**Background**
A rental firm runs first-person-view racing sessions at halls and outdoor tracks. Customers range from beginners to league pilots, and most flights end with the craft hitting a gate or tumbling on a hard floor. The firm needs a ready-built 5 inch racing quadcopter that its own staff can keep flying between heats.

**Goals**
- 16 N of thrust from each of the four rotors, in bursts of up to 5 s, from a 22.2 V pack.
- At most 750 g ready to fly, pack included.
- With propellers fitted, it fits a case bay of 320 x 320 x 200 mm.
- The camera can be set anywhere from 15 to 55 degrees up, to suit the pilot.
- A steady digital picture at full throttle.
- A knock of 200 N on an arm's end, on the front of the body or on whatever it stands on leaves no permanent bend.
- It stands on a flat start pad with its pack fitted and its blades free to turn.
- Any motor, arm or propeller is changed at the trackside in 15 minutes, with hand tools and no soldering.

**Constraints**
- 600 craft a year, at a works cost of at most 450 euros including the pack.
- Dry weather, 0 to 40 °C, with dust and grass.
- It takes the fleet's spares: packs of 64 x 35 x 33 mm and 165 g with an XT60 plug; cameras 20 mm wide with two M2 holes a side, 16 mm apart; video transmitters of 33.5 x 33.5 x 13 mm with M2 holes on a 25.5 mm square, taking 8 W; motors with four M3 holes on a 16 mm circle; circuit boards on a 30.5 mm M3 square.
- The maker is a small metal, plastics and electronics shop. It cannot cut carbon laminate and cannot print soft filament.

# The design

**What full throttle and a crash ask for**

Four rotors at 16 N give 64 N. I budget 560 g, but with metal plates the sum is nearer 646 g: frame 256, motors 132, propellers 19, boards 18, video 37, pack 165, the rest 19. That weighs 6.3 N, so thrust is about ten times weight, and at full throttle every part feels about 100 m/s². The pack then pulls on its strap with 0.165 x 100, or about 16 N. Such loads are small; the 200 N knock sizes the frame.

**Two low arms, two high arms**

The plain layout is a flat frame with four upright motors. Upside down, it would lean on its video housing and its rear blade tips, and in rental use that breaks propellers after every tumble. I raise the rear arms 55 mm and hang their motors. Upside down, once its soft antennas have bent aside, the craft now leans on the hood and the antenna holders, or tips on to a rear arm guard, and the rear blades stay at least 15 mm off the floor. The propellers still work almost in one plane: their hubs' middles lie 22 and 28 mm above the front arms.

Two milled side frames join the levels and form a cage round the boards. Motors 157 mm apart across and 147 mm along leave 18 mm between 129 mm propellers, and keep the craft 286 mm wide.

**An arm that staff can replace**

A one-piece frame would be lighter in screws, but one bent arm would scrap it. I use four separate arms of one shape, a 10 x 5 mm bar with a 4 x 4 mm brace that forks from it towards the body. One spare fits every corner.

Carbon laminate is out of the maker's reach. In 7075-T6, counting the bar alone, 16 N at 64 mm gives 1,020 N mm on a section modulus of 41.7 mm³, or 24 MPa. A knock on the guard's outer corner has a lever of 84 mm, so yield at about 500 MPa comes near 250 N. The same arm in 6082-T6, at about 250 MPa, would bend at 125 N and fail the knock. Tip deflection at full thrust is about 0.2 mm.

Each arm is held by two M3 screws inside hollow 4 mm dowels. The dowels locate the arm and take its shear; the screws clamp it and hold its bending. A rear arm lifts off after two screws. A front arm is sandwiched between side frame and bottom plate. The plate can't simply drop to free it: the dowels need 5.5 mm, and the speed controller meets the frames' lower bosses after 4.6 mm. So the cage is opened at the top and that whole side comes out. I accept that slower job, because it lets one set of screws hold plate, arm and frame.

**Torque at the propeller**

At 16 N through a 129 mm disc, the ideal power is 16 N x 22.4 m/s = 358 W. With a figure of merit of 0.6 that is about 600 W, or 0.19 N m at 30,000 rpm. A 2207 motor of 1,960 rpm a volt makes 4.9 mN m an ampere, so 40 A gives 0.196 N m, or about the same 0.19 N m after the motor's own drag. There is no margin, and thrust must be measured. The propeller sits straight on the M5 end of the motor's shaft, which runs in two 4 x 9 x 4 ball bearings.

**Current from pack to motors**

Four motors at 40 A draw 160 A, just over the pack's rated 158 A (1.05 Ah x 150 C). In a 12 AWG lead (3.3 mm²) 5 s of that adds about 58 K with no cooling, and 33 A in each 20 AWG motor lead (0.52 mm²) about 100 K, which calls for silicone insulation. The XT60 is rated for 60 A, so the burst relies on being short. At a steady 60 A the 1.05 Ah pack is empty in 63 s.

The four-in-one speed controller is the lower board of the stack, with the flight controller above it on grommets. I estimate that the lower board warms by 60 K at 20 A a motor in the propellers' wash. It cannot hold that in still air, so long bench runs are ruled out. A capacitor and a suppressor take the motors' voltage spikes.

Each motor's three leads pass through an MR30 plug taped to the arm, so a spare motor with its plug fitted goes on without solder. There is no main fuse, since a blown one would drop the craft. The radio disarms the motors and the XT60 isolates the pack.

**A picture that does not shake**

A camera screwed to the frame would shake with the rotors. Soft-mounting the camera alone leaves only 15.5 g on the rubber. I float the whole video pod, about 65 g with transmitter, hood and antennas, on four damper balls. On the same rubber, four times the mass halves the natural frequency, and the video coaxial leads stay inside the pod. The front dampers stand 11 mm apart in a nose bracket, the rear ones 39 mm apart on the top plate, which steadies the pod in roll.

Two 1.5 mm cheeks hold the camera. Its upper screws are the pivot and its lower ones run in curved slots, giving 10 to 65 degrees from the arms. Wave washers keep the clamp tight.

The two 3 mm roll bars run forward from the side frames as hoops beside the pod. Bars that ended at the frames' noses would stand about 11 mm behind the camera cheeks and the nose bracket, which would then meet a flat obstacle first. On the bracket's lip, 200 N at 22 mm above the weakest part of its two skirts gives 4,400 N mm on 37 mm³, or about 120 MPa, and ASA bears about 40. The hoops lead by 3 mm, and with the craft 30 degrees nose down by nearly 6 mm, or about 2.5 mm with the camera at its steepest. All 200 N halfway up the free 26 mm of one hoop's front gives at most 1,300 N mm on 10.1 mm³, or about 130 MPa, well under yield. A window in each hoop lets a key reach the camera's lower screws, and the upper ones lie above it. The hoops pass 8 mm over the tips of the front blades, so a front propeller is lifted off with its blades turned clear of them.

**Standing on the start pad**

The pack lies across the belly on a rubber pad. The craft rests 30 degrees nose down on its two front arm guards and a foot ahead of the pack. A second, identical foot under the tail takes a level landing. The front blade tips clear the floor by only 2.5 mm: enough on a flat pad, not in grass. A longer foot would tip the nose further down and not lift the tips.

**Which pieces deserve a mould**

Plates, arms, bridges, roll bars and cheeks are routed from 7075-T6 sheet and anodised. Their inside corners follow a 2 mm cutter, or a finer one in the cheeks, and pockets under the bridges win back a little mass.

The arm guards must be soft, and soft filament can't be printed here, so they are moulded in TPU. Feet and propellers are moulded too, in PA6 and polycarbonate, since the foot is needed 1,200 times a year and each propeller hand as often. Metal sleeves under two of each motor's screws keep the clamp force off the soft guard.

The other eight plastic shapes are printed in ASA, which softens near 100 °C. In still air at 40 °C the transmitter's case sheds under 4 W of its 8 W before that, so it must idle at low power on the start pad, and its heat in flight has to be measured. If a mould costs 4,000 euros, eight would put 53 euros on each of the first 600 craft, too much of a 450 euro aim.

**Putting it together and taking it apart**

The bottom plate takes its nuts, stack screws, feet and tail holder first. The speed controller goes in with socket and capacitor already soldered on, because the tail holder's fork and clip are open. The flight controller and nose bracket follow, then each side as a unit of side frame, pad shield, roll bar and front arm. Top plate and rear arms close the cage, and motors and guards go on.

The pod is built apart, plugged in while held above the craft, and pulled on to its dampers. Propellers go on last, just before the pack is strapped in. In service, a propeller needs one M5 nut and a motor needs four screws, a plug and a fresh band of tape.

**Check against the brief**

- Thrust of 16 N a rotor for 5 s: to be tested. Torque and pack have no margin, and the XT60 and the motor plugs run above their steady ratings. If one fails, motor or plug must change, and for pack or XT60 the buyer must be asked.
- Mass of 750 g: about 646 g without leads and the boards' components, some 86 g over my own budget. These have 104 g left, so the target isn't shown until the whole is weighed.
- Case bay: met, at 286 mm wide, about 240 mm long and about 166 mm high as it stands.
- Camera from 15 to 55 degrees: met, with 10 to 65.
- Steady picture: to be tested; the pod's natural frequency on its dampers has to be worked out against the rotors' 500 Hz.
- Knock of 200 N: the arm's bar holds to about 250 N. Over the frame's edge, 3.75 mm from its screws, 200 N at 66 mm pulls on the two with about 3,500 N; their share and strength class have to be worked out. The screwed joints, the cage, the feet and the plate above them are to be tested. Against a flat obstacle the roll bars take the knock on the front of the body, at about 130 MPa; their screws and the whole front are to be tested. A round post thinner than about 75 mm still reaches the nose bracket between the bars and would break it, so there the target is missed. A cross-piece ahead of the bracket, clear of the pod and the picture, has to be worked out, and the model doesn't have it.
- Standing with blades free: met on a flat pad, by 2.5 mm.
- Trackside repair: no soldering and hand tools only, met. The 15 minutes are to be tested, with a front arm the slowest case.
- Dry weather, 0 to 40 °C, dust and grass: the boards and plugs are unsealed; endurance, and the speed controller's and transmitter's heat at 40 °C, are to be tested.
- Fleet spares: met on all the given hole patterns and the pack.
- Cost of 450 euros: not costed, and due before release; five moulds at 4,000 euros already take 33 euros a craft. One arm shape, one foot shape and printing instead of eight more moulds serve it.

design.py (build123d, millimetres) builds the pieces and their assembly, and ends with product, the parts list, where each made piece names the folder of its shop programs. Its other words: bodies: what moves as one, the first standing still; joins: how the copies of a body hold; joints: a tree, each at 0 in the pose drawn; holds_by: the pair that keeps a setting, or hand, or load; stops: copies that meet at the end of a range; cables: drawn only; order: each copy with the way it comes from, and how far; show: about six seconds of the product at work; in_place: wound, tied or threaded where it sits; yearly: how many are made in a year; spec: the ratings, loads, sizes and flows of such a product; drives: what moves each axis; balances: it walks, flies, swims or balances. Part 1 of 2:

FILE: design.py
"""5 inch FPV racing quadcopter with a stepped frame: low front arms, high rear arms, a video pod on rubber balls."""
from math import acos, cos, radians, sin, tan

from build123d import *


# The craft's own axes: x to its left, y aft, z along the thrust; zero in the middle of the motors, on top of the front arms.
MOTOR_X, MOTOR_Y = 78.5, 73.5  # 215 diagonal
STEP = 55  # top of the front arms to top of the rear arms
REST_ANGLE = 30  # nose down, on the front guards and the front foot
M2_CLEAR, M25_CLEAR, M3_CLEAR, M3_SINK = 2.2, 2.7, 3.2, 6.72  # ISO 10642
INSERT_D, INSERT_L = 3, 3  # M2 heat-set insert
LEAD_IN, M3_MOUTH = 0.4, 3.5  # chamfers of bores and of tapped holes
CUT_PLAY, PRINT_PLAY = 0.2, 0.3  # beside a routed face and a printed one
DRAFT, PIN_DRAFT = 1, 0.6  # of the moulded guards and feet
SHUT_OFF = 4  # lean of a guard's open end, where the mould's halves shut on each other
PRESS_NUT_HOLE = 4.2  # M3 press nut
WASHER_D, WASHER_T = 5, 0.5  # DIN 137 M2
DOWEL_D, DOWEL_L, DOWEL_SEAT = 4, 7.5, 2  # hollow dowels round the eight frame screws locate arms and plates and take the arms' shear
DOWEL_PRESS, DOWEL_HOLE = 3.97, 4.1  # reamed in the side frames; in arms and plates
PLATE_R = 1.1  # corners that the 2 mm router bit follows

# Arms: one forked shape, four times
ARM_T, ARM_W, ARM_ANGLE, ARM_LENGTH = 5, 10, 40, 70
BRACE_T, BRACE_W, BRACE_ANGLE = 4, 4, 58.5
BRACE_FOOT, BRACE_LENGTH = (25, -7), 72
ROOT_X = 29.8  # outer edge of the root bar
BRIDGE_HALF, BRIDGE_Y0, BRIDGE_Y1 = 13.5, 38, 46.5
BRIDGE_Y = (BRIDGE_Y0 + BRIDGE_Y1) / 2
BRIDGE_POCKET, BRIDGE_POCKET_X = (9, 6.1, 4), 7.6  # two, underneath
ARM_ROOT = [(BRIDGE_HALF, BRIDGE_Y1), (BRIDGE_HALF, BRIDGE_Y0), (19, BRIDGE_Y0), (19, 29.5), (26.3, 19.5), (26.3, 5.5), (19, 1), (19, -5), (21, -7),
            BRACE_FOOT, (24, -3), (ROOT_X, 4), (ROOT_X, 28), (35, 40.3), (28, 40.3), (22.5, BRIDGE_Y1)]
ARM_PAD = [(-13.5, -4.5), (-7.5, -10.3), (8.1, -10.3), (18.4, 4), (13.2, 10.3), (-7.5, 10.3), (-13.5, 4.5)]  # along and across the arm, from the motor
PAD_WINDOW = [(9.8, -3.5), (16, 4.2), (9.8, 9)]
MOTOR_CIRCLE, SHAFT_HOLE = 16, 7  # 16 x 16 M3 motor mount
FRAME_SCREW_X, FRAME_SCREW_Y = 22.25, (35, -2)  # in a rear arm; the front arms mirror them

# Arm guards
GUARD_FLOOR, GUARD_SEAT, GUARD_R, GUARD_EDGE, HEAD_ROOM = 2.5, 2, 1.5, 0.5, 6.4  # the screws enter the motor 3 of the 3.5 that it allows
GUARD_SLEEVE, GUARD_PLAY = 4.5, 0.05  # a metal sleeve in each seat takes the screw's pull; the soft walls lie on the arm
GUARD_OUTLINE = [(-6, -12.2), (9.1, -12.2), (20.8, 4), (14.1, 12.2), (-6, 12.2)]
GUARD_MOUTH = [(-8, -8.9), (-3, -7.5), (-1, -2), (-1, 2), (-3, 7.5), (-8, 8.9)]  # open round the two inner screws

# Flat plates
BOTTOM_T, TOP_T = 2.5, 2
BELLY_Z = -ARM_T - BOTTOM_T
REAR_ARM_Z = STEP - ARM_T
FRAME_TOP = REAR_ARM_Z - TOP_T
TAIL_HALF, TAIL_END = 12.5, 46
BOTTOM_HALF = [(4, -46.5), (6.5, -43.5), (21, -43.5), (27.2, -38.5), (27.2, -32), (20, -27.5), (20, -7), (27.2, -2), (27.2, 6), (20.5, 16), (TAIL_HALF, 22.5), (TAIL_HALF, TAIL_END - 2), (TAIL_HALF - 2, TAIL_END)]
BOTTOM_WINDOW = [(14.5, -11), (14.5, 3.5), (9.5, 8.5), (9.5, 15.5)]  # one half
TOP_HALF = [(21, BRIDGE_Y1), (26, 40.5), (26, -3), (24.5, -6), (19, -6), (19, 2), (14.5, 8), (14.5, 17), (16.5, 20.5), (16.5, 31), (14.5, 35), (10, 37.5)]
TAIL_HOLES, TAIL_HOLE_D = [(side * 8.5, y) for side in (1, -1) for y in (39.5, 42.8)], 2.2
NOSE_SCREW_X, NOSE_SCREW_Y = 15, -34

# Side frames, drawn as (y, z)
FRAME_X, FRAME_T, FRAME_WALL, FRAME_BEVEL, FRAME_R = 18.5, 7.5, 1.5, 5, 1.7
FRAME_NOSE = [(-7.5, 57.5), (-18.5, 57.5), (-36, 38.5), (-31, 21), (-42, 6), (-40, 0)]  # the bevelled edge
FRAME_ARCH = [(-30.5, 0), (-27.5, 9), (-13.5, 9), (-2.5, 0)]  # the front motor leads leave here
FRAME_BACK = [(17.5, 0), (16, 14), (20, 22.5), (30.5, 35), (39, 39.5), (39, FRAME_TOP)]
FRAME_NOTCH = [(30.5, FRAME_TOP), (28, 42), (16, 42), (10, FRAME_TOP), (-7.5, FRAME_TOP)]  # the rear motor leads leave here
FRAME_WINDOW = [(15, 36), (8.5, 25), (7, 12.5), (-9.5, 12.5), (-18, 34.5), (-13, 39.5)]
FRAME_POCKET = [(25, -6), (25, 20.5), (2.5, 20.5), (2.5, 30), (-5.2, 30), (-5.2, 46.5), (-9, 46.5), (-9, 52), (-14.5, 52), (-14.5, 48), (-20, 48), (-26.7, 40.5), (-26.7, 34), (-28.4, 31),
                (-25, 20), (-31.5, 11), (-27, 7), (-27, -6), (-1.3, -6), (-1.3, 7), (5.3, 7), (5.3, -6)]  # room for the boards, and lightening between the nose and the bosses
FRAME_CHANNEL, POST_T = [(1.2, 54), (1.2, 15), (31.7, 15), (31.7, 54)], 4  # way of the rear motor leads, along the post that carries the rear arm
FRAME_POST = [(1.2, 35), (1.2, 46.5), (9.3, 46.5), (15.3, 40.5), (30, 40.5), (30, 36.7), (18.7, 23.3), (15, 15), (9, 15), (10, 24.5), (16, 35)]  # lightening between its rims
FRAME_HOLLOWS = {"channel": (FRAME_CHANNEL, FRAME_T - POST_T), "pocket": (FRAME_POCKET, FRAME_T - FRAME_WALL), "post": (FRAME_POST, FRAME_T - FRAME_WALL)}
FRAME_DRILLED, FRAME_TAPPED, FRAME_THROUGH = 9.4, 7.9, 12  # M3: in the bottom edge, blind only at the nose; through the top edge's bosses
SHIELD_SCREWS = [(-17, 20), (10.5, 15.5)]
SHIELD_T, SHIELD_CAP = 3, 1  # a cap closes the hole of each insert, so that no lead meets metal
SHIELD_OUTLINE = [(-20.5, 23.5), (-20.5, 10), (14, 10), (14, 19), (7, 19), (5.5, 14.5), (-11, 14.5), (-13.5, 23.5)]
ROLL_BAR_T = 3
ROLL_BAR_OUTLINE = [(-57.5, 71), (-57.5, 34), (-38, 30), (-29.5, 12), (-26.5, 13), (-30, 28), (-26.5, 35), (-27.5, 39.5), (-19.5, 48), (-15.5, 48), (-12.5, 53), (-0.5, 52), (-0.5, 56)]
ROLL_BAR_WINDOW = [(-53, 65.5), (-23.5, 57.5), (-42.5, 39.5), (-53, 39.5)]  # a key reaches the camera's lower screws at any tilt
ROLL_BAR_SLOT, SLOT_W = ((-35.5, 40.5), (-22, 53.5)), 2.2
ROLL_BAR_SCREWS, ROLL_BAR_DRILLED, ROLL_BAR_TAPPED = [(-29.8, 36), (-17.5, 51)], 5.3, 3.8

# Video pod: its own (y, z) from the middle of the front dampers, pitched up against the frame
POD_Y, POD_Z, POD_PITCH = -45.5, 36.5, 15
CAMERA_W, CHEEK_T = 20, 1.5  # 20 mm camera
POD_HALF = (CAMERA_W + PRINT_PLAY) / 2
CHEEK_OUTLINE = [(-7.5, 45.5), (-14.5, 28), (-15, 24), (-1.5, 13.5), (4.5, 12), (6.5, 3.8), (15, 3.8), (24, 10.5), (31, 10.5), (56, 36), (56, 44.5), (10, 44.5)]
CHEEK_WINDOWS = [[(0, 42.3), (9.5, 37.3), (9.5, 42.3)], [(8, 21), (19.5, 21), (19.5, 27), (11.5, 29)], [(27, 19), (33, 19), (48.5, 35), (27, 35)]]
CHEEK_SLIT, SLIT_W = ((-5, 37.5), (3, 36.7)), 1.8
CHEEK_HOLES = [(1.8, 33.2), (-1.8, 33.2), (0, 30.2), (-3.6, 30.2), (-1.8, 27.2), (-5.4, 27.2), (3.3, 28.6), (1.8, 25.6), (20.5, 38.5), (23.5, 35)]
CHEEK_HOLE_D, CHEEK_R = 1.6, 0.7
CAMERA_PIVOT, CAMERA_PITCH, CAMERA_HOLES = (8, 33.5), 25, 16  # two M2 a side, 16 apart
CAMERA_DOWN, CAMERA_UP = 30, 25  # travel in the cheeks' curved slots, 10 to 65 degrees up from the arms
CAMERA_H, CAMERA_FRONT, CAMERA_BACK, BEZEL_H, BEZEL_L, LENS_D = 21, 15.5, 7.5, 23, 6, 17
VTX_CENTRE, VTX_SIZE, VTX_T, VTX_PITCH = (39.75, 27.25), 33.5, 13, 25.5  # 25.5 x 25.5 M2 mount, 6 behind the camera's swing
VTX_HALF = (VTX_T + PRINT_PLAY) / 2  # its room in hood and tray
VTX_SOCKET = -7  # the harness, below its middle
CAMERA_LOOP, LOOP_AHEAD = [(4.3, 30.5), (4.3, 33), (5.3, 43), (5.3, 48), (-5.3, 48), (-5.3, 43), (-4.3, 35), (-4.3, 31)], 3.7  # the camera's lead, as (x, z), ahead of the transmitter
VTX_SCREWS = [(VTX_CENTRE[0] + i * VTX_PITCH / 2, VTX_CENTRE[1] + k * VTX_PITCH / 2) for i, k in ((-1, -1), (-1, 1), (1, 1))]  # low front, high front, high rear
USB_Y, USB_SOCKET, USB_ROOM = 33.5, (8.4, 2.6, 6.2), 13.6  # USB-C in the transmitter's top edge; the hood's window over it passes a 12.35 x 6.5 plug
HOOD_SCREW, FIN_SCREW, TRAY_SCREW = (13.5, 41.5), (45, 40), (10.5, 7.5)
HOOD_TOP, HOOD_WAIST, HOOD_BOTTOM, HOOD_TOP_HALF, HOOD_WINDOW_W = 54, 44.5, 36, 9.2, 12.6
HOOD_SLOPE = (9, 43), (22.3, HOOD_TOP)
HOOD_PROFILE = [(10, 38.5), *HOOD_SLOPE, (57.5, HOOD_TOP), (57.5, HOOD_BOTTOM), (19, HOOD_BOTTOM), (16.5, 38.5)]
HOOD_WINDOWS, HOOD_SLIT = [(USB_Y - USB_ROOM / 2, USB_Y + USB_ROOM / 2), (44, 54.5)], ((32, 47.5), (44, 47.5))
HOOD_INTAKE = (4.5, 15.3)  # up the slope
HOOD_ROOM = [(11.5, 30), (11, 42.3), (20, 49.8), (28, 49.8), (28, 52.2), (55.7, 52.2), (55.7, 47), (60, 47), (60, 30)]
TRAY_EYE_R, TRAY_BACK, TRAY_TOP = 4.4, 31, 18
TRAY_WALL = [(4.5, 5.5), (TRAY_BACK, 5.5), (TRAY_BACK, TRAY_TOP), (23.5, TRAY_TOP), (17, 11), (6.5, 11)]
TRAY_GUSSET, GUSSET_T = [(-2, 3.5), (6.5, 3.5), (6.5, 11), (1.5, 11), (-2, 7)], 1.3  # beside each damper's head

# Dampers and their brackets
DAMPER_D, DAMPER_H, DAMPER_NECK, DAMPER_GRIP, DAMPER_HEAD, DAMPER_HEAD_H = 9.5, 7, 4.5, 2, 6.2, 2.5
DAMPER_STUB_D, DAMPER_STUB_H = 3, 1.5  # what is left of the tail that pulls each head through its hole
FRONT_DAMPER_X, REAR_DAMPER = 5.6, (19.5, 12.5)
NOSE_WALL, NOSE_FRONT, NOSE_BACK, NOSE_LIP = 1.8, -6.5, 8.5, -9
NOSE_SKIRT = [(NOSE_FRONT, -DAMPER_H / 2), (NOSE_FRONT, NOSE_LIP), (8, -21.5), (17.2, -31.6), (23.3, -30), (16, -13.5), (NOSE_BACK, -DAMPER_H / 2)]
NOSE_HEEL = -26  # below this each skirt is doubled inside, where it meets its foot
NOSE_WINDOW = [(-1.5, -10.5), (6.5, -17.3), (3.5, -8.5)]
NOSE_BAR = [(5.7, -19.5), (8, -21.5), (9.5, -19.7), (7.2, -17.7)]
NOSE_TIE, NOSE_FOOT_H, NOSE_FOOT_L, NOSE_FOOT_X = (13, -23), 8, 7, 18

# Antenna holders, drawn as (y, z) of the craft
FIN_X, FIN_T, FIN_SEAT, EAR_R = POD_HALF + CHEEK_T, 3.8, 1.5, 5.5
FIN_Z = REAR_ARM_Z + DAMPER_H
FIN_OUTLINE = [(1, 71), (2, 61), (5.5, FIN_Z), (24, FIN_Z), (28.5, 60.5), (46.5, 67), (44, 73), (25.5, 73.7)]
FIN_TAPER = [(13.4, 0), (17, 0), (17, 14)]  # in plan
ANTENNA_AT, ANTENNA_SPLAY, ANTENNA_RISE = (13.1, 46, 70.2), 19.5, 20.5  # where the stem leaves its sleeve
SLEEVE_L, SLEEVE_W = 17, 6
SLEEVE_SLIT = 1.4  # the coaxial lead slips in from below
RING_BORE, RING_W, RINGS = 2.5, 3, (4.5, 13)  # two rings in the sleeve bite into the soft stem
STEM_D, STEM_FREE, CAP_D, CAP_L = 3, 17, 14, 17

# Boards: 30.5 x 30.5 M3 stack
STACK_Y, STACK_PITCH, BOARD_T, BOARD_HOLE, BOARD_R = -3.5, 30.5, 1.6, 4, 2
ESC_W, ESC_L, FC_W = 41, 44, 39
STACK_SPACER, GROMMET_D, GROMMET_SHORT, GROMMET_LONG = 15, 6.5, 1.6, 3
GROMMET_H = GROMMET_SHORT + BOARD_T + GROMMET_LONG
STACK_Z = STACK_SPACER - ARM_T
ESC_Z = STACK_Z + GROMMET_SHORT
FC_Z = STACK_Z + GROMMET_H + GROMMET_LONG
PHASE_X, PHASE_PITCH = 18.5, 3.9  # six motor pads along each side
POWER_X, POWER_Y = 3.6, 18.6  # battery pads
CAP_PADS = [(11.4, 19.8), (8.2, 19.8)]  # plus and minus, side by side on the capacitor's side
PHASE_HOLE, POWER_HOLE, CAP_PAD_HOLE = 1.6, 2.8, 1.3  # plated, for the leads
LINK_X, RADIO_X, SOCKET_AXIS = -6, 7, 1.5  # JST SH sockets along the boards' front edges, 1 mm pitch
RECEIVER_Y, RECEIVER_SIZE, RECEIVER_COAX = -28, (11, 18, 3.5), (-3, 6)
WHIP_AT, WHIP_SPLAY, WHIP_FREE = (-26, 37, -2), 52, 48  # the receiver's antenna: its last 31 mm radiate, 30 mm and more from metal and pack

# Battery, across the belly
BATTERY_L, BATTERY_W, BATTERY_H, BATTERY_R, BATTERY_FRONT = 64, 35, 33, 3, -15  # the feet clear packs to 78 x 40 x 38
PAD_T, PAD_R = 2, 2.5
PAD_HALF = [(19.5, -13.5), (19.5, -3), (17.5, 6.5), (11.5, 8.5), (11.5, 18.5)]  # leaves every screw free
BATTERY_TOP = BELLY_Z - PAD_T
BATTERY_BACK = BATTERY_FRONT + BATTERY_W
STRAP_W, STRAP_T, STRAP_PLAY = 12, 1.2, 0.6
BALANCE_AT, BALANCE_SIZE, BALANCE_PITCH = (-19, -32), (20, 4.8, 7.5), 2.5  # JST XH, seven poles, at (x, z) on the pack's back

# Feet: one shape, screwed under the bottom plate before and behind the pack; y from a foot's back
FOOT_Y = (BATTERY_FRONT - STRAP_T - STRAP_PLAY, 42.5)  # the tail foot
FOOT_ROOT, FOOT_TIP, FOOT_H, FOOT_R, SOLE_R = (12, 16), (10, 6.5), 44, 3, 1.5  # the leg stands square to the plate, clear of the pack
FOOT_WALL, SOLE_T = 1.6, 2.5
FOOT_SCREW, FOOT_EAR_D, FOOT_EAR_H, TAPPING_D, TAPPING_PILOT = (8.7, -10.5), 6, 10.5, 2.9, 2.3

# Tail holder: battery socket, capacitor and the receiver's antenna
XT60_Y, XT60_Z, XT60_W, XT60_T, XT60_L, XT60_NOSE, XT60_GRIP, XT60_PITCH = 40, 16, 15.6, 8.1, 16, 7, 8, 7.2  # XT60, its mouth aft
XT60_FLANGE, XT60_FLANGE_T, XT60_SCREW_PITCH = 27, 3, 22  # of the panel socket, with two M2.5 nuts
PORTAL_Y, PORTAL_T, PORTAL_HALF, TAIL_FRONT, TAIL_WALL = 35, 3, 14, 24, 2
PORTAL_WINDOW = [(8, -1), (8, 8)]  # one half, as (x, z)
OUTRIGGER, OUTRIGGER_H = [(12, TAIL_FRONT), (35.5, 6), (35.5, 14.5), (12, PORTAL_Y)], 4.5  # in plan
CAPACITOR_AT, CAPACITOR_D, CAPACITOR_L = (39, 13, -3.8), 10, 10  # above the plane of the battery pad
CLIP_L, CLIP_STOP, CLIP_WALL, CLIP_GAP, CLIP_LIP = 10.5, 1.5, 1.2, 9, 0.8  # open below
CLIP_RIM = 0.8  # at 45 degrees over the can's front edge, which keeps it from sliding out

# Motors, 2207
BELL_D, BELL_Z, BELL_RIM_Z, SEAT_Z, SHAFT_TOP, SPOKES = 27.9, 5.5, 14.5, 19.2, 32.2, 9
BASE_D, BASE_T, TUBE_D = 24, 3.5, 11
STATOR_D, STATOR_H, STATOR_Z, TEETH, TOOTH_W, YOKE_D, END_TURN = 22, 7, 7, 12, 1.6, 13, 1.4
MAGNETS, AIR_GAP, MAGNET_T = 14, 0.2, 1.7
SHAFT_D, STUD_D, BEARING_D, BEARING_W, BEARING_Z = 4, 5, 9, 4, (2.2, 10.5)  # 684 bearings
COLLAR_D, COLLAR_Z = 7.5, 17.9  # on the shaft, under the propeller
PLUG_AT, PLUG_W, PLUG_H, PLUG_L, SHEATH_L, PLUG_PITCH = -49.5, 11.5, 5.3, 5.3, 5.7, 3.5  # MR30, along the arm from the motor
TAPE_W, TAPE_T = 7.5, 0.25
PHASE_D, SHRINK_AT, SHRINK_L, SHRINK_T = 1.6, -15, 8, 0.3  # the motor's leads leave it side by side in a sleeve, and twist on to the plug

# Propellers, 5.1 inch, for an M5 shaft
HUB_D, HUB_H, HUB_BORE, HUB_DRAFT = 12.6, 6.5, 5.1, 0.6
BLADE = [  # radius, leading edge, trailing edge, rise between them, height of the middle, thickness, camber
    (3.5, 4.0, -4.0, 1.2, 3.15, 4.2, 0.0),
    (10, 5.6, -5.1, 3.8, 3.05, 3.0, 0.25),
    (17, 7.2, -6.2, 5.3, 3.1, 2.2, 0.55),
    (25, 8.2, -6.3, 5.5, 3.2, 1.75, 0.7),
    (34, 8.2, -5.4, 4.9, 3.3, 1.55, 0.7),
    (43, 7.3, -4.1, 3.8, 3.4, 1.4, 0.6),
    (52, 5.6, -3.0, 2.4, 3.6, 1.3, 0.4),
    (59, 3.7, -2.3, 1.5, 3.7, 1.2, 0.2),
    (64.5, 0.9, -1.8, 0.6, 3.8, 1.1, 0.0)]  # the outer third is as thin as the mould fills
AEROFOIL = [(0, 0, 0), (0, 0, 0.55), (0.3, 1.5, 1.15), (0.7, 1.7, 1.3), (1, 0, 0.95), (1, 0, 0)]  # Bezier poles from the 0.3 tail to the round nose: shares of chord, camber and thickness
ROOT_BLEND = 0.8
BLADE_ANGLES = (94, 82, 41, 28)

LIFT = 52.1  # the guards' leading corners and the front foot's sole stand on the floor
CRAFT = Pos(0, 0, LIFT) * Rot(REST_ANGLE, 0, 0)
POD = Pos(0, POD_Y, POD_Z) * Rot(-POD_PITCH, 0, 0)
CAMERA = POD * Pos(0, *CAMERA_PIVOT) * Rot(-CAMERA_PITCH, 0, 0)
ANTENNA = Pos(*ANTENNA_AT) * Rot(0, 0, -ANTENNA_SPLAY) * Rot(ANTENNA_RISE - 90, 0, 0)
WHIP = Pos(*WHIP_AT) * Rot(0, 0, WHIP_SPLAY) * Rot(-90, 0, 0)
XT60 = Pos(0, XT60_Y, XT60_Z) * Rot(-90, 0, 0)
FEET = [Pos(0, y, BELLY_Z) for y in FOOT_Y]
ARM_TIP = Pos(MOTOR_X, MOTOR_Y) * Rot(0, 0, ARM_ANGLE)
BRACE = Pos(*BRACE_FOOT) * Rot(0, 0, BRACE_ANGLE)
ON_BASE = (Align.CENTER, Align.CENTER, Align.MIN)


def outline(points, radius=0):
    """A closed polygon with all corners rounded."""
    with BuildSketch(mode=Mode.PRIVATE) as shape:
        Polygon(*points, align=None)
        if radius:
            fillet(shape.vertices(), radius)
    return shape.sketch


def both_sides(half):
    return half + [(-x, y) for x, y in reversed(half)]


def slot(ends, width):
    with BuildSketch(mode=Mode.PRIVATE) as shape:
        SlotArc(Edge.make_line(*ends), width)
    return shape.sketch


def turned(profile):
    """Half a section, as (radius, z), ready to revolve about z."""
    return Plane.XZ * outline(profile)


def mouth(d):
    """The lead-in of a bore that runs along +z from the origin."""
    return Solid.make_cone(d / 2 + LEAD_IN, d / 2 - LEAD_IN, 2 * LEAD_IN)


def other_hand(part):
    with BuildPart() as other:
        add(part)
        mirror(about=Plane.YZ, mode=Mode.REPLACE)
    return other.part


def stack_holes(y=0):
    return [(i * STACK_PITCH / 2, y + k * STACK_PITCH / 2) for k in (-1, 1) for i in (1, -1)]


def frame_holes(end):
    """Of the front (-1) or the rear (1) arms."""
    return [(side * FRAME_SCREW_X, end * y) for side in (1, -1) for y in FRAME_SCREW_Y]


def foot_holes(y=0):
    return [(side * FOOT_SCREW[0], y + FOOT_SCREW[1]) for side in (1, -1)]


def rear_dampers():
    return [(side * REAR_DAMPER[0], REAR_DAMPER[1]) for side in (1, -1)]


# ---------------------------------------------------------------- flat plates
def arm_plan():
    with BuildSketch() as plan:
        Polygon(*ARM_ROOT, align=None)
        with Locations(ARM_TIP):
            Rectangle(ARM_LENGTH, ARM_W, align=(Align.MAX, Align.CENTER))
            Polygon(*ARM_PAD, align=None)
        with Locations(BRACE):
            Rectangle(BRACE_LENGTH, BRACE_W, align=Align.MIN)
        fillet(plan.vertices(), PLATE_R)
        with Locations(ARM_TIP):
            add(outline(PAD_WINDOW, PLATE_R), mode=Mode.SUBTRACT)
            Circle(SHAFT_HOLE / 2, mode=Mode.SUBTRACT)
            with PolarLocations(MOTOR_CIRCLE / 2, 4, 45):
                Circle(M3_CLEAR / 2, mode=Mode.SUBTRACT)
        with Locations(*[(FRAME_SCREW_X, y) for y in FRAME_SCREW_Y]):
            Circle(DOWEL_HOLE / 2, mode=Mode.SUBTRACT)
    return plan.sketch


def brace_relief():
    """Where the brace is thinner than the arm and its root."""
    with BuildSketch() as relief:
        with Locations(BRACE * Pos(0, BRACE_W / 2)):
            Rectangle(3 * BRACE_LENGTH, 3 * BRACE_W)
        with Locations(ARM_TIP * Pos(0, -ARM_W / 2)):
            Rectangle(4 * ARM_LENGTH, 2 * ARM_LENGTH, align=(Align.CENTER, Align.MAX), mode=Mode.INTERSECT)
        with Locations((ROOT_X, 0)):
            Rectangle(BRACE_LENGTH / 2, 3 * BRACE_LENGTH, align=(Align.MIN, Align.CENTER), mode=Mode.INTERSECT)
    return relief.sketch


def make_arm():
    with BuildPart() as arm:
        extrude(arm_plan(), ARM_T / 2, both=True)
        for side in (1, -1):
            extrude(Pos(0, 0, side * BRACE_T / 2) * brace_relief(), ARM_T, dir=(0, 0, side), mode=Mode.SUBTRACT)
    return arm.part


def make_bridge():
    with BuildPart() as bridge:
        with BuildSketch():
            RectangleRounded(2 * (BRIDGE_HALF - CUT_PLAY), BRIDGE_Y1 - BRIDGE_Y0, 0.5)
            Circle(M3_CLEAR / 2, mode=Mode.SUBTRACT)
        extrude(amount=ARM_T)
        with BuildSketch():
            with GridLocations(2 * BRIDGE_POCKET_X, 1, 2, 1):
                RectangleRounded(*BRIDGE_POCKET[:2], FRAME_R)
        extrude(amount=BRIDGE_POCKET[2], mode=Mode.SUBTRACT)
    return bridge.part


def make_bottom_plate():
    with BuildPart() as plate:
        with BuildSketch():
            add(outline(both_sides(BOTTOM_HALF), 2))
            add(outline(both_sides(BOTTOM_WINDOW), 2), mode=Mode.SUBTRACT)
            with Locations((0, BATTERY_FRONT - STRAP_T / 2), (0, BATTERY_BACK + STRAP_T / 2)):
                SlotOverall(STRAP_W + 3, STRAP_T + 2 * STRAP_PLAY, mode=Mode.SUBTRACT)
            with Locations((0, -BRIDGE_Y), (NOSE_SCREW_X, NOSE_SCREW_Y), (-NOSE_SCREW_X, NOSE_SCREW_Y)):
                Circle(PRESS_NUT_HOLE / 2, mode=Mode.SUBTRACT)
            with Locations(*foot_holes(FOOT_Y[0]), *foot_holes(FOOT_Y[1])):
                Circle(M3_CLEAR / 2, mode=Mode.SUBTRACT)
            with Locations(*TAIL_HOLES):
                Circle(TAIL_HOLE_D / 2, mode=Mode.SUBTRACT)
        extrude(amount=BOTTOM_T)
        for holes, d in ((stack_holes(STACK_Y), M3_CLEAR), (frame_holes(-1), DOWEL_HOLE)):
            with Locations(*[Pos(x, y) * Rot(180, 0, 0) for x, y in holes]):
                CounterSinkHole(d / 2, M3_SINK / 2, counter_sink_angle=90)  # flush under the battery
    return plate.part


def make_top_plate():
    with BuildPart() as plate:
        with BuildSketch():
            add(outline(both_sides(TOP_HALF), PLATE_R))
            with Locations(*frame_holes(1)):
                Circle(DOWEL_HOLE / 2, mode=Mode.SUBTRACT)
            with Locations((0, BRIDGE_Y)):
                Circle(PRESS_NUT_HOLE / 2, mode=Mode.SUBTRACT)
        extrude(amount=TOP_T)
        with Locations(*[(x, y, TOP_T) for x, y in rear_dampers()]):
            CounterSinkHole(DAMPER_NECK / 2, DAMPER_NECK / 2 + LEAD_IN, counter_sink_angle=90)
    return plate.part


def make_roll_bar():
    with BuildPart() as bar:
        with BuildSketch():
            add(outline(ROLL_BAR_OUTLINE, PLATE_R))
            add(outline(ROLL_BAR_WINDOW, PLATE_R), mode=Mode.SUBTRACT)
            add(slot(ROLL_BAR_SLOT, SLOT_W), mode=Mode.SUBTRACT)
            with Locations(*ROLL_BAR_SCREWS):
                Circle(M3_CLEAR / 2, mode=Mode.SUBTRACT)
        extrude(amount=ROLL_BAR_T)
    return bar.part


def make_cheek():
    with BuildPart() as cheek:
        with BuildSketch():
            add(outline(CHEEK_OUTLINE, PLATE_R))
            for window in CHEEK_WINDOWS:
                add(outline(window, CHEEK_R), mode=Mode.SUBTRACT)
            add(slot(CHEEK_SLIT, SLIT_W), mode=Mode.SUBTRACT)
            with BuildLine(mode=Mode.PRIVATE) as swing:
                CenterArc(CAMERA_PIVOT, CAMERA_HOLES, 270 - CAMERA_PITCH - CAMERA_UP, CAMERA_UP + CAMERA_DOWN)
            SlotArc(swing.edge(), M2_CLEAR, mode=Mode.SUBTRACT)
            with Locations(CAMERA_PIVOT, HOOD_SCREW, FIN_SCREW, TRAY_SCREW, *VTX_SCREWS):
                Circle(M2_CLEAR / 2, mode=Mode.SUBTRACT)
            with Locations(*CHEEK_HOLES):
                Circle(CHEEK_HOLE_D / 2, mode=Mode.SUBTRACT)
        extrude(amount=CHEEK_T)
    return cheek.part


# ---------------------------------------------------------------- aluminium side frames
def frame_plan():
    with BuildSketch() as plan:
        Polygon(*FRAME_NOSE, *FRAME_ARCH, *FRAME_BACK, *FRAME_NOTCH, align=None)
        sharp = [Vector(p) for p in FRAME_NOSE[:3] + FRAME_NOSE[4:] + FRAME_NOTCH[-1:]]
        fillet([v for v in plan.vertices() if min((Vector(v) - p).length for p in sharp) > 0.1], FRAME_R)
        with Locations(Pos(*FRAME_NOTCH[-1]) * Pos(FRAME_R / 2, FRAME_R / 2)):
            Circle(FRAME_R, mode=Mode.SUBTRACT)  # corner relief for the top plate
        add(outline(FRAME_WINDOW, FRAME_R), mode=Mode.SUBTRACT)
    return plan.sketch


def bevel_plan():
    """The nose's edge, drawn on past the frame at both ends."""
    first, last = Vector(FRAME_NOSE[0]), Vector(FRAME_NOSE[-1])
    start, end = first + (60, 0), last + (last - Vector(FRAME_NOSE[-2])) * 1.5
    with BuildSketch() as edge:
        Polygon(start, *FRAME_NOSE[1:-1], end, (start.X, end.Y), align=None)
        fillet(edge.vertices().sort_by_distance((*FRAME_NOSE[3], 0))[0], FRAME_R)
    return edge.sketch


def frame_bevel():
    """What the 90 degree cutter leaves."""
    with BuildPart() as keep:
        extrude(bevel_plan(), FRAME_T)
        chamfer(keep.edges().group_by(Axis.Z)[-1], FRAME_BEVEL)
    return keep.part


def make_side_frame_left():
    with BuildPart() as frame:
        extrude(frame_plan(), FRAME_T)
        add(frame_bevel(), mode=Mode.INTERSECT)
        for corners, depth in FRAME_HOLLOWS.values():
            extrude(outline(corners, FRAME_R), depth, mode=Mode.SUBTRACT)
        with Locations(*SHIELD_SCREWS):
            Cylinder(M2_CLEAR / 2, FRAME_T, align=ON_BASE, mode=Mode.SUBTRACT)
        with Locations(*ROLL_BAR_SCREWS):
            Cylinder(3 / 2, ROLL_BAR_DRILLED, align=ON_BASE, mode=Mode.SUBTRACT)  # M3
            add(mouth(M3_MOUTH - 2 * LEAD_IN), mode=Mode.SUBTRACT)
        for y in FRAME_SCREW_Y:
            for end, z, depth in ((1, FRAME_TOP, FRAME_THROUGH), (-1, 0, FRAME_DRILLED)):
                with Locations(Pos(end * y, z, FRAME_SCREW_X - FRAME_X) * Rot(end * 90, 0, 0)):
                    Cylinder(3 / 2, depth, align=ON_BASE, mode=Mode.SUBTRACT)  # M3
                    Cylinder(DOWEL_PRESS / 2, DOWEL_SEAT, align=ON_BASE, mode=Mode.SUBTRACT)
                    add(mouth(DOWEL_PRESS - LEAD_IN), mode=Mode.SUBTRACT)
    return frame.part


def make_side_frame_right():
    return other_hand(make_side_frame_left())


# ---------------------------------------------------------------- moulded guards and feet
def guard_pocket():
    """The room for the arm's tip."""
    with BuildPart(mode=Mode.PRIVATE) as pocket:
        with BuildSketch():
            Polygon(*ARM_PAD, align=None)
            offset(amount=GUARD_PLAY, kind=Kind.INTERSECTION)
        extrude(amount=ARM_T)
        draft(pocket.faces().filter_by(Plane.XY, reverse=True), Plane.XY, -DRAFT)
    return pocket.part


def make_guard_right():
    """Caps an arm's tip; z = 0 is the arm's far face from the motor."""
    with BuildPart() as guard:
        extrude(Pos(0, 0, ARM_T) * outline(GUARD_OUTLINE), GUARD_FLOOR + ARM_T, dir=(0, 0, -1))
        draft(guard.faces().filter_by(Plane.XY, reverse=True).sort_by(Axis.X)[1:], Plane.XY.offset(ARM_T), -DRAFT)
        draft(guard.faces().sort_by(Axis.X)[0], Plane.XY, -SHUT_OFF)
        fillet(guard.edges().filter_by(Plane.XY, reverse=True), GUARD_R)
        chamfer(guard.edges().group_by(Axis.Z)[0], GUARD_EDGE)
        add(guard_pocket(), mode=Mode.SUBTRACT)
        with BuildSketch():
            Polygon(*GUARD_MOUTH, align=None)
            Circle(SHAFT_HOLE / 2)
            add(outline(PAD_WINDOW, PLATE_R))
            with PolarLocations(MOTOR_CIRCLE / 2, 2, 135, 180):
                Circle(HEAD_ROOM / 2)
            with PolarLocations(MOTOR_CIRCLE / 2, 2, -45, 180):
                Circle(GUARD_SLEEVE / 2)
        extrude(amount=-GUARD_FLOOR, mode=Mode.SUBTRACT)
        with BuildSketch(Plane.XY.offset(-GUARD_SEAT)):
            with PolarLocations(MOTOR_CIRCLE / 2, 2, -45, 180):
                Circle(HEAD_ROOM / 2)
        extrude(amount=-GUARD_FLOOR, mode=Mode.SUBTRACT)
    return guard.part


def make_guard_left():
    return other_hand(make_guard_right())


def foot_leg(wall=0, sole=0):
    """The leg, or the hollow inside such walls; the floor cuts it off under the craft at rest."""
    with BuildPart(mode=Mode.PRIVATE) as leg:
        for (width, length), depth in ((FOOT_ROOT, 0), (FOOT_TIP, FOOT_H)):
            with BuildSketch(Plane.XY.offset(-depth)):
                with Locations((0, -length / 2 - depth * tan(radians(DRAFT)))):
                    RectangleRounded(width - 2 * wall, length - 2 * wall, FOOT_R - wall)
        loft(ruled=True)
        split(bisect_by=Plane((CRAFT * FEET[0]).inverse()).offset(sole))
    return leg.part


def foot_pilot():
    """The cored hole of a self-tapping screw."""
    r, taper = TAPPING_PILOT / 2, FOOT_EAR_H / 2 * tan(radians(PIN_DRAFT))
    with BuildPart(mode=Mode.PRIVATE) as pilot:
        revolve(turned([(0, 0), (r + taper + LEAD_IN, 0), (r + taper, -LEAD_IN), (r - taper, -FOOT_EAR_H), (0, -FOOT_EAR_H)]))
    return pilot.part


def make_foot():
    """Hangs from z = 0."""
    with BuildPart() as foot:
        add(foot_leg())
        fillet(foot.faces().sort_by(Axis.Z)[0].edges(), SOLE_R)
        with BuildSketch():
            with Locations((0, FOOT_SCREW[1])):
                SlotCenterToCenter(2 * FOOT_SCREW[0], FOOT_EAR_D)
        extrude(amount=-FOOT_EAR_H, taper=DRAFT)
        add(foot_leg(FOOT_WALL, SOLE_T), mode=Mode.SUBTRACT)
        with Locations(*foot_holes()):
            add(foot_pilot(), mode=Mode.SUBTRACT)
    return foot.part


# ---------------------------------------------------------------- printed pieces
def make_nose_bracket():
    """Stands on the bottom plate and carries the front dampers; in the pod's axes."""
    top = -DAMPER_H / 2
    with BuildPart() as bracket:
        with BuildSketch(Plane.YZ.offset(POD_HALF)):
            Polygon(*NOSE_SKIRT, align=None)
            add(outline(NOSE_WINDOW, 0.5), mode=Mode.SUBTRACT)
            with Locations(NOSE_TIE):
                Circle(M2_CLEAR / 2, mode=Mode.SUBTRACT)
        extrude(amount=NOSE_WALL)
        with BuildSketch(Plane.YZ.offset(POD_HALF)):
            Polygon(*NOSE_SKIRT, align=None)
            with Locations((0, NOSE_HEEL)):
                Rectangle(100, 100, align=(Align.CENTER, Align.MAX), mode=Mode.INTERSECT)
        extrude(amount=-NOSE_WALL)
        with BuildSketch(Plane(POD.inverse() * Pos(0, NOSE_SCREW_Y, -ARM_T))):
            with Locations((POD_HALF - NOSE_WALL, 0)):
                RectangleRounded(NOSE_FOOT_X - POD_HALF + NOSE_WALL, NOSE_FOOT_L, 1, align=(Align.MIN, Align.CENTER))
            with Locations((NOSE_SCREW_X, 0)):
                Circle(M3_CLEAR / 2, mode=Mode.SUBTRACT)
        extrude(amount=NOSE_FOOT_H)
        mirror(about=Plane.YZ)
        with BuildSketch(Plane.YZ):
            with Locations((NOSE_FRONT, top)):
                Rectangle(NOSE_BACK - NOSE_FRONT, DAMPER_GRIP, align=(Align.MIN, Align.MAX))
                Rectangle(NOSE_WALL, top - NOSE_LIP, align=(Align.MIN, Align.MAX))
            Polygon(*NOSE_BAR, align=None)
        extrude(amount=POD_HALF, both=True)
        with Locations((FRONT_DAMPER_X, 0, top), (-FRONT_DAMPER_X, 0, top)):
            CounterSinkHole(DAMPER_NECK / 2, DAMPER_NECK / 2 + LEAD_IN, DAMPER_GRIP, 90)
    return bracket.part


def transmitter_mouth():
    """The lead-in of the transmitter's room, which runs along +z from the origin."""
    with BuildPart(mode=Mode.PRIVATE) as lead_in:
        extrude(Plane.XZ * outline(both_sides([(VTX_HALF + LEAD_IN, 0), (VTX_HALF, LEAD_IN)])), 2 * VTX_SIZE, both=True)
    return lead_in.part


def make_pod_tray():
    with BuildPart() as tray:
        with BuildSketch(Plane.XY.offset(DAMPER_H / 2)):
            Rectangle(2 * POD_HALF, TRAY_BACK, align=(Align.CENTER, Align.MIN))
            with GridLocations(2 * FRONT_DAMPER_X, 1, 2, 1):
                Circle(TRAY_EYE_R)
                Circle(DAMPER_NECK / 2, mode=Mode.SUBTRACT)
            with Locations((0, 0.6 * TRAY_BACK)):
                RectangleRounded(VTX_T - 3, TRAY_BACK / 2, 2, mode=Mode.SUBTRACT)  # way for the video harness
        extrude(amount=DAMPER_GRIP)
        for corners, thickness in ((TRAY_WALL, POD_HALF - VTX_HALF), (TRAY_GUSSET, GUSSET_T)):
            for x in (POD_HALF - thickness, -POD_HALF):
                extrude(Plane.YZ.offset(x) * outline(corners), thickness)
        add(Pos(0, 0, TRAY_TOP) * Rot(180, 0, 0) * transmitter_mouth(), mode=Mode.SUBTRACT)
        with Locations((FRONT_DAMPER_X, 0, DAMPER_H / 2), (-FRONT_DAMPER_X, 0, DAMPER_H / 2)):
            add(mouth(DAMPER_NECK), mode=Mode.SUBTRACT)
        with BuildSketch(Plane.YZ):
            with Locations(VTX_SCREWS[0]):
                Circle(M2_CLEAR / 2)
            with Locations(TRAY_SCREW):
                Circle(INSERT_D / 2)
        extrude(amount=POD_HALF, both=True, mode=Mode.SUBTRACT)
    return tray.part


def make_hood():
    foot, brow = (Vector(0, *point) for point in HOOD_SLOPE)
    with BuildPart() as hood:
        extrude(Plane.YZ * outline(HOOD_PROFILE), POD_HALF, both=True)
        with BuildSketch(Plane.XZ):
            Polygon(*both_sides([(POD_HALF, 0), (POD_HALF, HOOD_WAIST), (HOOD_TOP_HALF, HOOD_TOP)]), align=None)
        extrude(amount=100, both=True, mode=Mode.INTERSECT)
        chamfer(hood.edges().group_by(Axis.Z)[-1], 0.5)
        extrude(Plane.YZ * outline(HOOD_ROOM), VTX_HALF, both=True, mode=Mode.SUBTRACT)
        add(Pos(0, 0, HOOD_BOTTOM) * transmitter_mouth(), mode=Mode.SUBTRACT)
        for face, windows in ((Plane.XY.offset(HOOD_TOP), HOOD_WINDOWS), (Plane(foot, (1, 0, 0), Vector(1, 0, 0).cross(brow - foot)), [HOOD_INTAKE])):
            with BuildSketch(face):
                for front, back in windows:
                    with Locations((0, (front + back) / 2)):
                        RectangleRounded(HOOD_WINDOW_W, back - front, 0.8)
            extrude(amount=HOOD_WAIST - HOOD_TOP, mode=Mode.SUBTRACT)
        with BuildSketch(Plane.YZ):
            add(slot(HOOD_SLIT, SLIT_W))
            with Locations(*VTX_SCREWS[1:]):
                Circle(M2_CLEAR / 2)
        extrude(amount=POD_HALF, both=True, mode=Mode.SUBTRACT)
        for x in (VTX_HALF, -POD_HALF):
            with BuildSketch(Plane.YZ.offset(x)):
                with Locations(HOOD_SCREW, FIN_SCREW):
                    Circle(INSERT_D / 2)
            extrude(amount=POD_HALF - VTX_HALF, mode=Mode.SUBTRACT)
    return hood.part


def sleeve_bore():
    """Runs along -z; its rings have flanks of 45 degrees."""
    wide, narrow = (STEM_D + PRINT_PLAY) / 2, RING_BORE / 2
    foot = RING_W / 2 + wide - narrow
    rings = [(r, dz - z) for z in RINGS for r, dz in ((wide, foot), (narrow, RING_W / 2), (narrow, -RING_W / 2), (wide, -foot))]
    with BuildPart(mode=Mode.PRIVATE) as bore:
        revolve(turned([(0, 0), (wide, 0), *rings, (wide, -1.5 * SLEEVE_L), (0, -1.5 * SLEEVE_L)]))
    return bore.part


def make_antenna_holder_left():
    """A fin with the antenna's sleeve inside and the rear damper's ear outside; in the craft's axes."""
    screws = [(POD * Pos(0, *p)).position for p in (FIN_SCREW, VTX_SCREWS[2])]
    with BuildPart() as fin:
        with BuildSketch(Plane(ANTENNA).offset(-1)):
            with Locations((-SLEEVE_W / 2, 0)):
                RectangleRounded(2 * SLEEVE_W, SLEEVE_W, 1.5, align=(Align.MIN, Align.CENTER))
        extrude(amount=1 - SLEEVE_L)
        split(bisect_by=Plane.YZ.offset(FIN_X + FIN_T), keep=Keep.BOTTOM)
        extrude(Plane.YZ.offset(FIN_X) * outline(FIN_OUTLINE, 0.8), FIN_T)
        extrude(Pos(0, 0, FIN_Z) * outline(FIN_TAPER), 20, mode=Mode.SUBTRACT)
        with BuildSketch(Plane.XY.offset(FIN_Z)):
            with Locations(REAR_DAMPER):
                RegularPolygon(EAR_R, 8, major_radius=False, rotation=22.5)
            with Locations((FIN_X, REAR_DAMPER[1])):
                Rectangle(REAR_DAMPER[0] - FIN_X, 2 * EAR_R, align=(Align.MIN, Align.CENTER))
            with Locations(REAR_DAMPER):
                Circle(DAMPER_NECK / 2, mode=Mode.SUBTRACT)
        extrude(amount=DAMPER_GRIP)
        add(Pos(*REAR_DAMPER, FIN_Z) * mouth(DAMPER_NECK), mode=Mode.SUBTRACT)
        with Locations(ANTENNA):
            add(sleeve_bore(), mode=Mode.SUBTRACT)
            Box(SLEEVE_SLIT, SLEEVE_W, 3 * SLEEVE_L, align=(Align.CENTER, Align.MIN, Align.CENTER), mode=Mode.SUBTRACT)
        add(ANTENNA * Pos(0, 0, -1) * Rot(180, 0, 0) * mouth(STEM_D), mode=Mode.SUBTRACT)
        with Locations(*[Pos(FIN_X + FIN_T, p.Y, p.Z) * Rot(0, 90, 0) for p in screws]):
            CounterBoreHole(M2_CLEAR / 2, 2.1, FIN_T - FIN_SEAT, FIN_T)
    return fin.part


def make_antenna_holder_right():
    return other_hand(make_antenna_holder_left())


def make_pad_shield_right():
    """Keeps the speed controller's motor pads and leads off the aluminium frame; z = 0 lies on the frame."""
    with BuildPart() as shield:
        extrude(outline(SHIELD_OUTLINE, 1), SHIELD_T, dir=(0, 0, 1))
        with Locations(*SHIELD_SCREWS):
            with Locations((0, 0, SHIELD_T)):
                Cone(INSERT_D, INSERT_D - SHIELD_CAP, SHIELD_CAP, align=ON_BASE)
            Cylinder(INSERT_D / 2, INSERT_L + CUT_PLAY, align=ON_BASE, mode=Mode.SUBTRACT)
    return shield.part


def make_pad_shield_left():
    return other_hand(make_pad_shield_right())


def xt60_section(grow=0):
    """XT60: a rectangle with the two corners at the minus pole cut off."""
    x, y, cut = XT60_W / 2 + grow, XT60_T / 2 + grow, 2.5
    return outline([(-x, -y), (x - cut, -y), (x, cut - y), (x, y - cut), (x - cut, y), (-x, y)], 0.5)


def make_tail_holder():
    """On the tail: a fork for the battery socket, a clip for the capacitor, a sleeve for the receiver's antenna; in the craft's axes.
    Fork and clip are open, so that socket and capacitor go in with their leads soldered on."""
    floor, top, back = TAIL_WALL - ARM_T, XT60_Z + XT60_T / 2, PORTAL_Y + PORTAL_T
    can = Plane(Pos(*CAPACITOR_AT) * Rot(90, 0, 0))
    with BuildPart() as holder:
        with BuildSketch(Plane.XZ.offset(-back)):
            add(outline(both_sides([(PORTAL_HALF, -ARM_T), (PORTAL_HALF, top - 1), (PORTAL_HALF - 1, top)])))
            with Locations((0, XT60_Z - XT60_T / 2 - PRINT_PLAY)):
                Rectangle(XT60_W + 2 * PRINT_PLAY, 2 * XT60_T, align=(Align.CENTER, Align.MIN), mode=Mode.SUBTRACT)
            add(outline(both_sides(PORTAL_WINDOW), 1.5), mode=Mode.SUBTRACT)
            with Locations((0, XT60_Z)):
                with GridLocations(XT60_SCREW_PITCH, 1, 2, 1):
                    Circle(M25_CLEAR / 2, mode=Mode.SUBTRACT)
        extrude(amount=PORTAL_T)
        with BuildSketch(Plane.XY.offset(-ARM_T)):
            with Locations((0, TAIL_FRONT)):
                Rectangle(2 * PORTAL_HALF, PORTAL_Y - TAIL_FRONT, align=(Align.CENTER, Align.MIN))
            with Locations(*foot_holes(FOOT_Y[1])):
                Circle(M3_CLEAR / 2, mode=Mode.SUBTRACT)
        extrude(amount=TAIL_WALL)
        for x in (PORTAL_HALF - TAIL_WALL, -PORTAL_HALF):
            extrude(Plane.YZ.offset(x) * outline([(TAIL_FRONT, floor), (PORTAL_Y, floor), (PORTAL_Y, XT60_Z - XT60_T / 2 - PRINT_PLAY)]), TAIL_WALL)
        extrude(Pos(0, 0, -ARM_T) * outline(OUTRIGGER), OUTRIGGER_H, dir=(0, 0, 1))
        with BuildSketch(can.offset(-CLIP_STOP)):
            Circle(CAPACITOR_D / 2 + CLIP_WALL)
        extrude(amount=CLIP_STOP + CLIP_L)
        with BuildSketch(can):
            Circle(CAPACITOR_D / 2)
        extrude(amount=CLIP_L - CLIP_RIM, mode=Mode.SUBTRACT)
        with Locations(can.offset(CLIP_L - CLIP_RIM)):
            Cone(CAPACITOR_D / 2, CAPACITOR_D / 2 - CLIP_RIM, CLIP_RIM, align=ON_BASE, mode=Mode.SUBTRACT)
        with BuildSketch(can):
            lip = (CAPACITOR_D ** 2 - CLIP_GAP ** 2) ** 0.5 / 2 + CLIP_LIP
            add(outline(both_sides([(CLIP_GAP / 2, 0), (CLIP_GAP / 2, -lip), (CLIP_GAP / 2 + CLIP_WALL * 2, -lip - CLIP_WALL * 3)])))
        extrude(amount=CLIP_L, mode=Mode.SUBTRACT)
        with BuildSketch(can):
            with Locations((0, CAPACITOR_D / 4)):
                Rectangle(2 * CAPACITOR_D, CAPACITOR_D, align=(Align.CENTER, Align.MAX))  # the leads pass under the stop
        extrude(amount=-CLIP_STOP, mode=Mode.SUBTRACT)
        with BuildSketch(Plane(WHIP)):
            Rectangle(SLEEVE_W, SLEEVE_W)
        extrude(amount=-SLEEVE_L)
        with Locations(WHIP):
            add(sleeve_bore(), mode=Mode.SUBTRACT)
            add(Rot(180, 0, 0) * mouth(STEM_D), mode=Mode.SUBTRACT)
    return holder.part


# ---------------------------------------------------------------- moulded propellers, pad, boards
def blade_line(station, side):
    """Poles of a blade's upper (1), lower (-1) or middle (0) line."""
    radius, lead, trail, rise, height, thick, camber = station
    return [(radius, trail + t * (lead - trail), height + (t - 0.5) * rise + bow * camber + side * full * thick / 2) for t, bow, full in AEROFOIL]


def blade_section(station):
    with BuildLine() as section:
        Bezier(*blade_line(station, 1))
        Bezier(*blade_line(station, -1)[::-1])
    return Face(section.wire())


def make_propeller_ccw():
    with BuildPart() as blade:
        loft([blade_section(station) for station in BLADE])
    with BuildPart() as propeller:
        Cone(HUB_D / 2, HUB_D / 2 - HUB_H * tan(radians(HUB_DRAFT)), HUB_H, align=ON_BASE, rotation=(0, 0, 60))
        with PolarLocations(0, 3):
            add(blade.part)
        fillet([edge for wire in propeller.faces().filter_by(GeomType.CONE)[0].inner_wires() for edge in wire.edges()], ROOT_BLEND)
        Hole(HUB_BORE / 2)
        with Locations(Pos(0, 0, 0), Pos(0, 0, HUB_H) * Rot(180, 0, 0)):
            add(mouth(HUB_BORE), mode=Mode.SUBTRACT)
    return propeller.part


def make_propeller_cw():
    with BuildPart() as propeller:
        add(make_propeller_ccw())
        mirror(about=Plane.XZ, mode=Mode.REPLACE)
    return propeller.part


def make_battery_pad():
    with BuildPart() as pad:
        extrude(outline(both_sides(PAD_HALF), PAD_R), PAD_T)
    return pad.part


def bare_board(width, length):
    with BuildPart() as board:
        with BuildSketch():
            RectangleRounded(width, length, BOARD_R)
            with Locations(*stack_holes()):
                Circle(BOARD_HOLE / 2, mode=Mode.SUBTRACT)
        extrude(amount=BOARD_T)
    return board.part


def make_speed_controller():
    with BuildPart() as board:
        add(bare_board(ESC_W, ESC_L))
        with GridLocations(2 * PHASE_X, PHASE_PITCH, 2, 6):
            Hole(PHASE_HOLE / 2)
        with Locations((POWER_X, POWER_Y), (-POWER_X, POWER_Y)):
            Hole(POWER_HOLE / 2)
        with Locations(*CAP_PADS):
            Hole(CAP_PAD_HOLE / 2)
    return board.part


def make_flight_controller():
    return bare_board(FC_W, FC_W)

# ---------------------------------------------------------------- the bought motor, part by part
def make_motor_base():
    with BuildPart() as base:
        with BuildSketch():
            Circle(BASE_D / 2)
            with PolarLocations(BASE_D / 2, 4):
                Circle(5.2, mode=Mode.SUBTRACT)
            with PolarLocations(MOTOR_CIRCLE / 2, 4, 45):
                Circle(3 / 2, mode=Mode.SUBTRACT)  # M3
        extrude(amount=BASE_T)
        Cylinder(TUBE_D / 2, BEARING_Z[1] + BEARING_W, align=ON_BASE)
        Cylinder(BEARING_D / 2 - 0.6, SEAT_Z, align=ON_BASE, mode=Mode.SUBTRACT)
        Cylinder(BEARING_D / 2, BEARING_Z[0] + BEARING_W, align=ON_BASE, mode=Mode.SUBTRACT)
        with Locations((0, 0, BEARING_Z[1])):
            Cylinder(BEARING_D / 2, BEARING_W, align=ON_BASE, mode=Mode.SUBTRACT)
    return base.part


def make_motor_stator():
    with BuildPart() as stator:
        with BuildSketch(Plane.XY.offset(STATOR_Z)):
            Circle(STATOR_D / 2)
            Circle(STATOR_D / 2 - 0.7, mode=Mode.SUBTRACT)
            with PolarLocations(STATOR_D / 2, TEETH, 180 / TEETH):
                Rectangle(3, 1.3, mode=Mode.SUBTRACT)
            with PolarLocations(0, TEETH):
                Rectangle(STATOR_D / 2 - 0.4, TOOTH_W, align=(Align.MIN, Align.CENTER))
            Circle(YOKE_D / 2)
            Circle(TUBE_D / 2, mode=Mode.SUBTRACT)
        extrude(amount=STATOR_H)
    return stator.part


def make_motor_winding():
    """Twelve coils, and the ring of links under them."""
    with BuildPart() as coil:
        with BuildSketch(Plane.YZ.offset(YOKE_D / 2 + 0.2)):
            with Locations((0, STATOR_Z + STATOR_H / 2)):
                RectangleRounded(TOOTH_W + 1.8, STATOR_H + 2 * END_TURN, 1.3)
                Rectangle(TOOTH_W, STATOR_H, mode=Mode.SUBTRACT)
        extrude(amount=(STATOR_D - YOKE_D) / 2 - 1.1)
    with BuildPart() as winding:
        with BuildSketch(Plane.XY.offset(STATOR_Z - END_TURN - 0.8)):
            Circle(YOKE_D / 2 + 1.5)
            Circle(YOKE_D / 2, mode=Mode.SUBTRACT)
        extrude(amount=1.2)
        with PolarLocations(0, TEETH):
            add(coil.part)
    return winding.part


def make_sleeve(outer, bore, length):
    with BuildPart() as sleeve:
        with BuildSketch():
            Circle(outer / 2)
            Circle(bore / 2, mode=Mode.SUBTRACT)
        extrude(amount=length)
    return sleeve.part


def make_motor_magnets():
    """Fourteen arc magnets on their bed of adhesive."""
    inner = STATOR_D / 2 + AIR_GAP
    with BuildPart() as magnets:
        with BuildSketch(Plane.XY.offset(STATOR_Z)):
            Circle(inner + MAGNET_T)
            Circle(inner, mode=Mode.SUBTRACT)
            with PolarLocations(inner, MAGNETS):
                Rectangle(2 * (MAGNET_T - 0.3), 0.9, mode=Mode.SUBTRACT)
        extrude(amount=STATOR_H)
    return magnets.part


def make_motor_bell():
    rim, hub = BELL_D / 2, 5.5
    with BuildPart() as bell:
        revolve(turned([(SHAFT_D / 2, BELL_RIM_Z), (2.8, BELL_RIM_Z), (2.8, 15.2), (4.5, 17), (12.2, 15.7), (rim - 1.05, BELL_RIM_Z), (rim, BELL_RIM_Z), (rim, 16.1), (rim - 0.8, 16.9),
                        (hub, 18.2), (hub, SEAT_Z), (COLLAR_D / 2, SEAT_Z), (COLLAR_D / 2, COLLAR_Z), (SHAFT_D / 2, COLLAR_Z)]))
        with BuildSketch(Plane.XY.offset(BELL_RIM_Z)) as windows:
            Circle(rim - 1.3)
            Circle(hub + 0.3, mode=Mode.SUBTRACT)
            with PolarLocations(0, SPOKES):
                Rectangle(rim, 1, align=(Align.MIN, Align.CENTER), mode=Mode.SUBTRACT)
            fillet(windows.vertices(), 0.6)
        extrude(amount=SEAT_Z, mode=Mode.SUBTRACT)
    return bell.part


def make_motor_shaft():
    with BuildPart() as shaft:
        revolve(turned([(1.25, BEARING_Z[0]), (SHAFT_D / 2, BEARING_Z[0]), (SHAFT_D / 2, COLLAR_Z), (COLLAR_D / 2, COLLAR_Z), (COLLAR_D / 2, SEAT_Z), (STUD_D / 2, SEAT_Z),
                        (STUD_D / 2, SHAFT_TOP - 0.4), (STUD_D / 2 - 0.4, SHAFT_TOP), (1, SHAFT_TOP), (1, 7), (1.25, 7)]))  # hollow; M5 on top, M2.5 below
    return shaft.part


def make_motor_retainer():
    with BuildPart() as screw:
        revolve(turned([(0, 0.5), (2.3, 0.5), (2.7, 0.9), (2.7, BEARING_Z[0]), (1.25, BEARING_Z[0]), (1.25, 6.2), (0, 6.2)]))
        with BuildSketch():
            RegularPolygon(0.75, 6, major_radius=False)
        extrude(amount=1.7, mode=Mode.SUBTRACT)
    return screw.part


# ---------------------------------------------------------------- other bought parts
def make_cap_screw(d, length):
    """ISO 4762."""
    head, key = {2: (3.8, 1.5), 3: (5.5, 2.5)}[d]
    with BuildPart() as screw:
        revolve(turned([(0, -length), (d * 0.38, -length), (d / 2, d * 0.12 - length), (d / 2, 0), (head / 2, 0), (head / 2, d * 0.9), (head / 2 - d * 0.08, d), (0, d)]))
        with BuildSketch(Plane.XY.offset(d)):
            RegularPolygon(key / 2, 6, major_radius=False)
        extrude(amount=-0.55 * d, mode=Mode.SUBTRACT)
    return screw.part


def make_button_screw(d, length):
    """ISO 7380."""
    head, height, key = {2.5: (4.7, 1.4, 1.5), 3: (5.7, 1.65, 2)}[d]
    rim, crown = (head / 2, 0.25), (0.65 * key, height)
    with BuildPart() as screw:
        with BuildSketch(Plane.XZ):
            with BuildLine():
                Polyline(crown, (0, height), (0, -length), (d * 0.38, -length), (d / 2, d * 0.12 - length), (d / 2, 0), (head / 2, 0), rim)
                RadiusArc(rim, crown, -d)
            make_face()
        revolve()
        with BuildSketch(Plane.XY.offset(height)):
            RegularPolygon(key / 2, 6, major_radius=False)
        extrude(amount=-0.55 * key, mode=Mode.SUBTRACT)
    return screw.part


def make_tapping_screw(length):
    """ST2.9, with a pan head and a cross recess."""
    head, height, tip, r = 5.5, 2.4, 2.3, TAPPING_D / 2
    with BuildPart() as screw:
        revolve(turned([(0, -length), (0.3, -length), (r, tip - length), (r, 0), (head / 2, 0), (head / 2, height), (0, height)]))
        fillet(screw.edges().group_by(Axis.Z)[-1].filter_by(GeomType.CIRCLE), 1.2)
        with Locations((0, 0, height)):
            with PolarLocations(0, 2, 0, 180):
                Box(2.8, 0.6, 3, mode=Mode.SUBTRACT)
    return screw.part


def make_sunk_screw(length):
    """ISO 10642, M3."""
    with BuildPart() as screw:
        revolve(turned([(0, -length), (1.2, -length), (1.5, 0.3 - length), (1.5, 1.5 - M3_SINK / 2), (M3_SINK / 2, 0), (0, 0)]))
        with BuildSketch():
            RegularPolygon(1, 6, major_radius=False)
        extrude(amount=-1.3, mode=Mode.SUBTRACT)
    return screw.part


def make_lock_nut(d, flats, hexagon, height, flange=0):
    with BuildPart() as nut:
        with BuildSketch():
            RegularPolygon(flats / 2, 6, major_radius=False)
        extrude(amount=hexagon)
        Cylinder(flats / 2 - 0.15, height, align=ON_BASE)
        fillet(nut.edges().group_by(Axis.Z)[-1], min(0.6, d / 5))
        if flange:
            Cylinder(flange / 2, 1, align=ON_BASE)
        Hole(d / 2)
    return nut.part


def make_press_nut():
    with BuildPart() as nut:
        revolve(turned([(1.5, -0.9), (PRESS_NUT_HOLE / 2, -0.9), (PRESS_NUT_HOLE / 2, 0), (3.15, 0), (3.15, 1.5), (1.5, 1.5)]))
    return nut.part


def make_insert():
    with BuildPart() as insert:
        revolve(turned([(1, 0), (1, -INSERT_L), (INSERT_D / 2, -INSERT_L), (INSERT_D / 2, 0)]))
    return insert.part
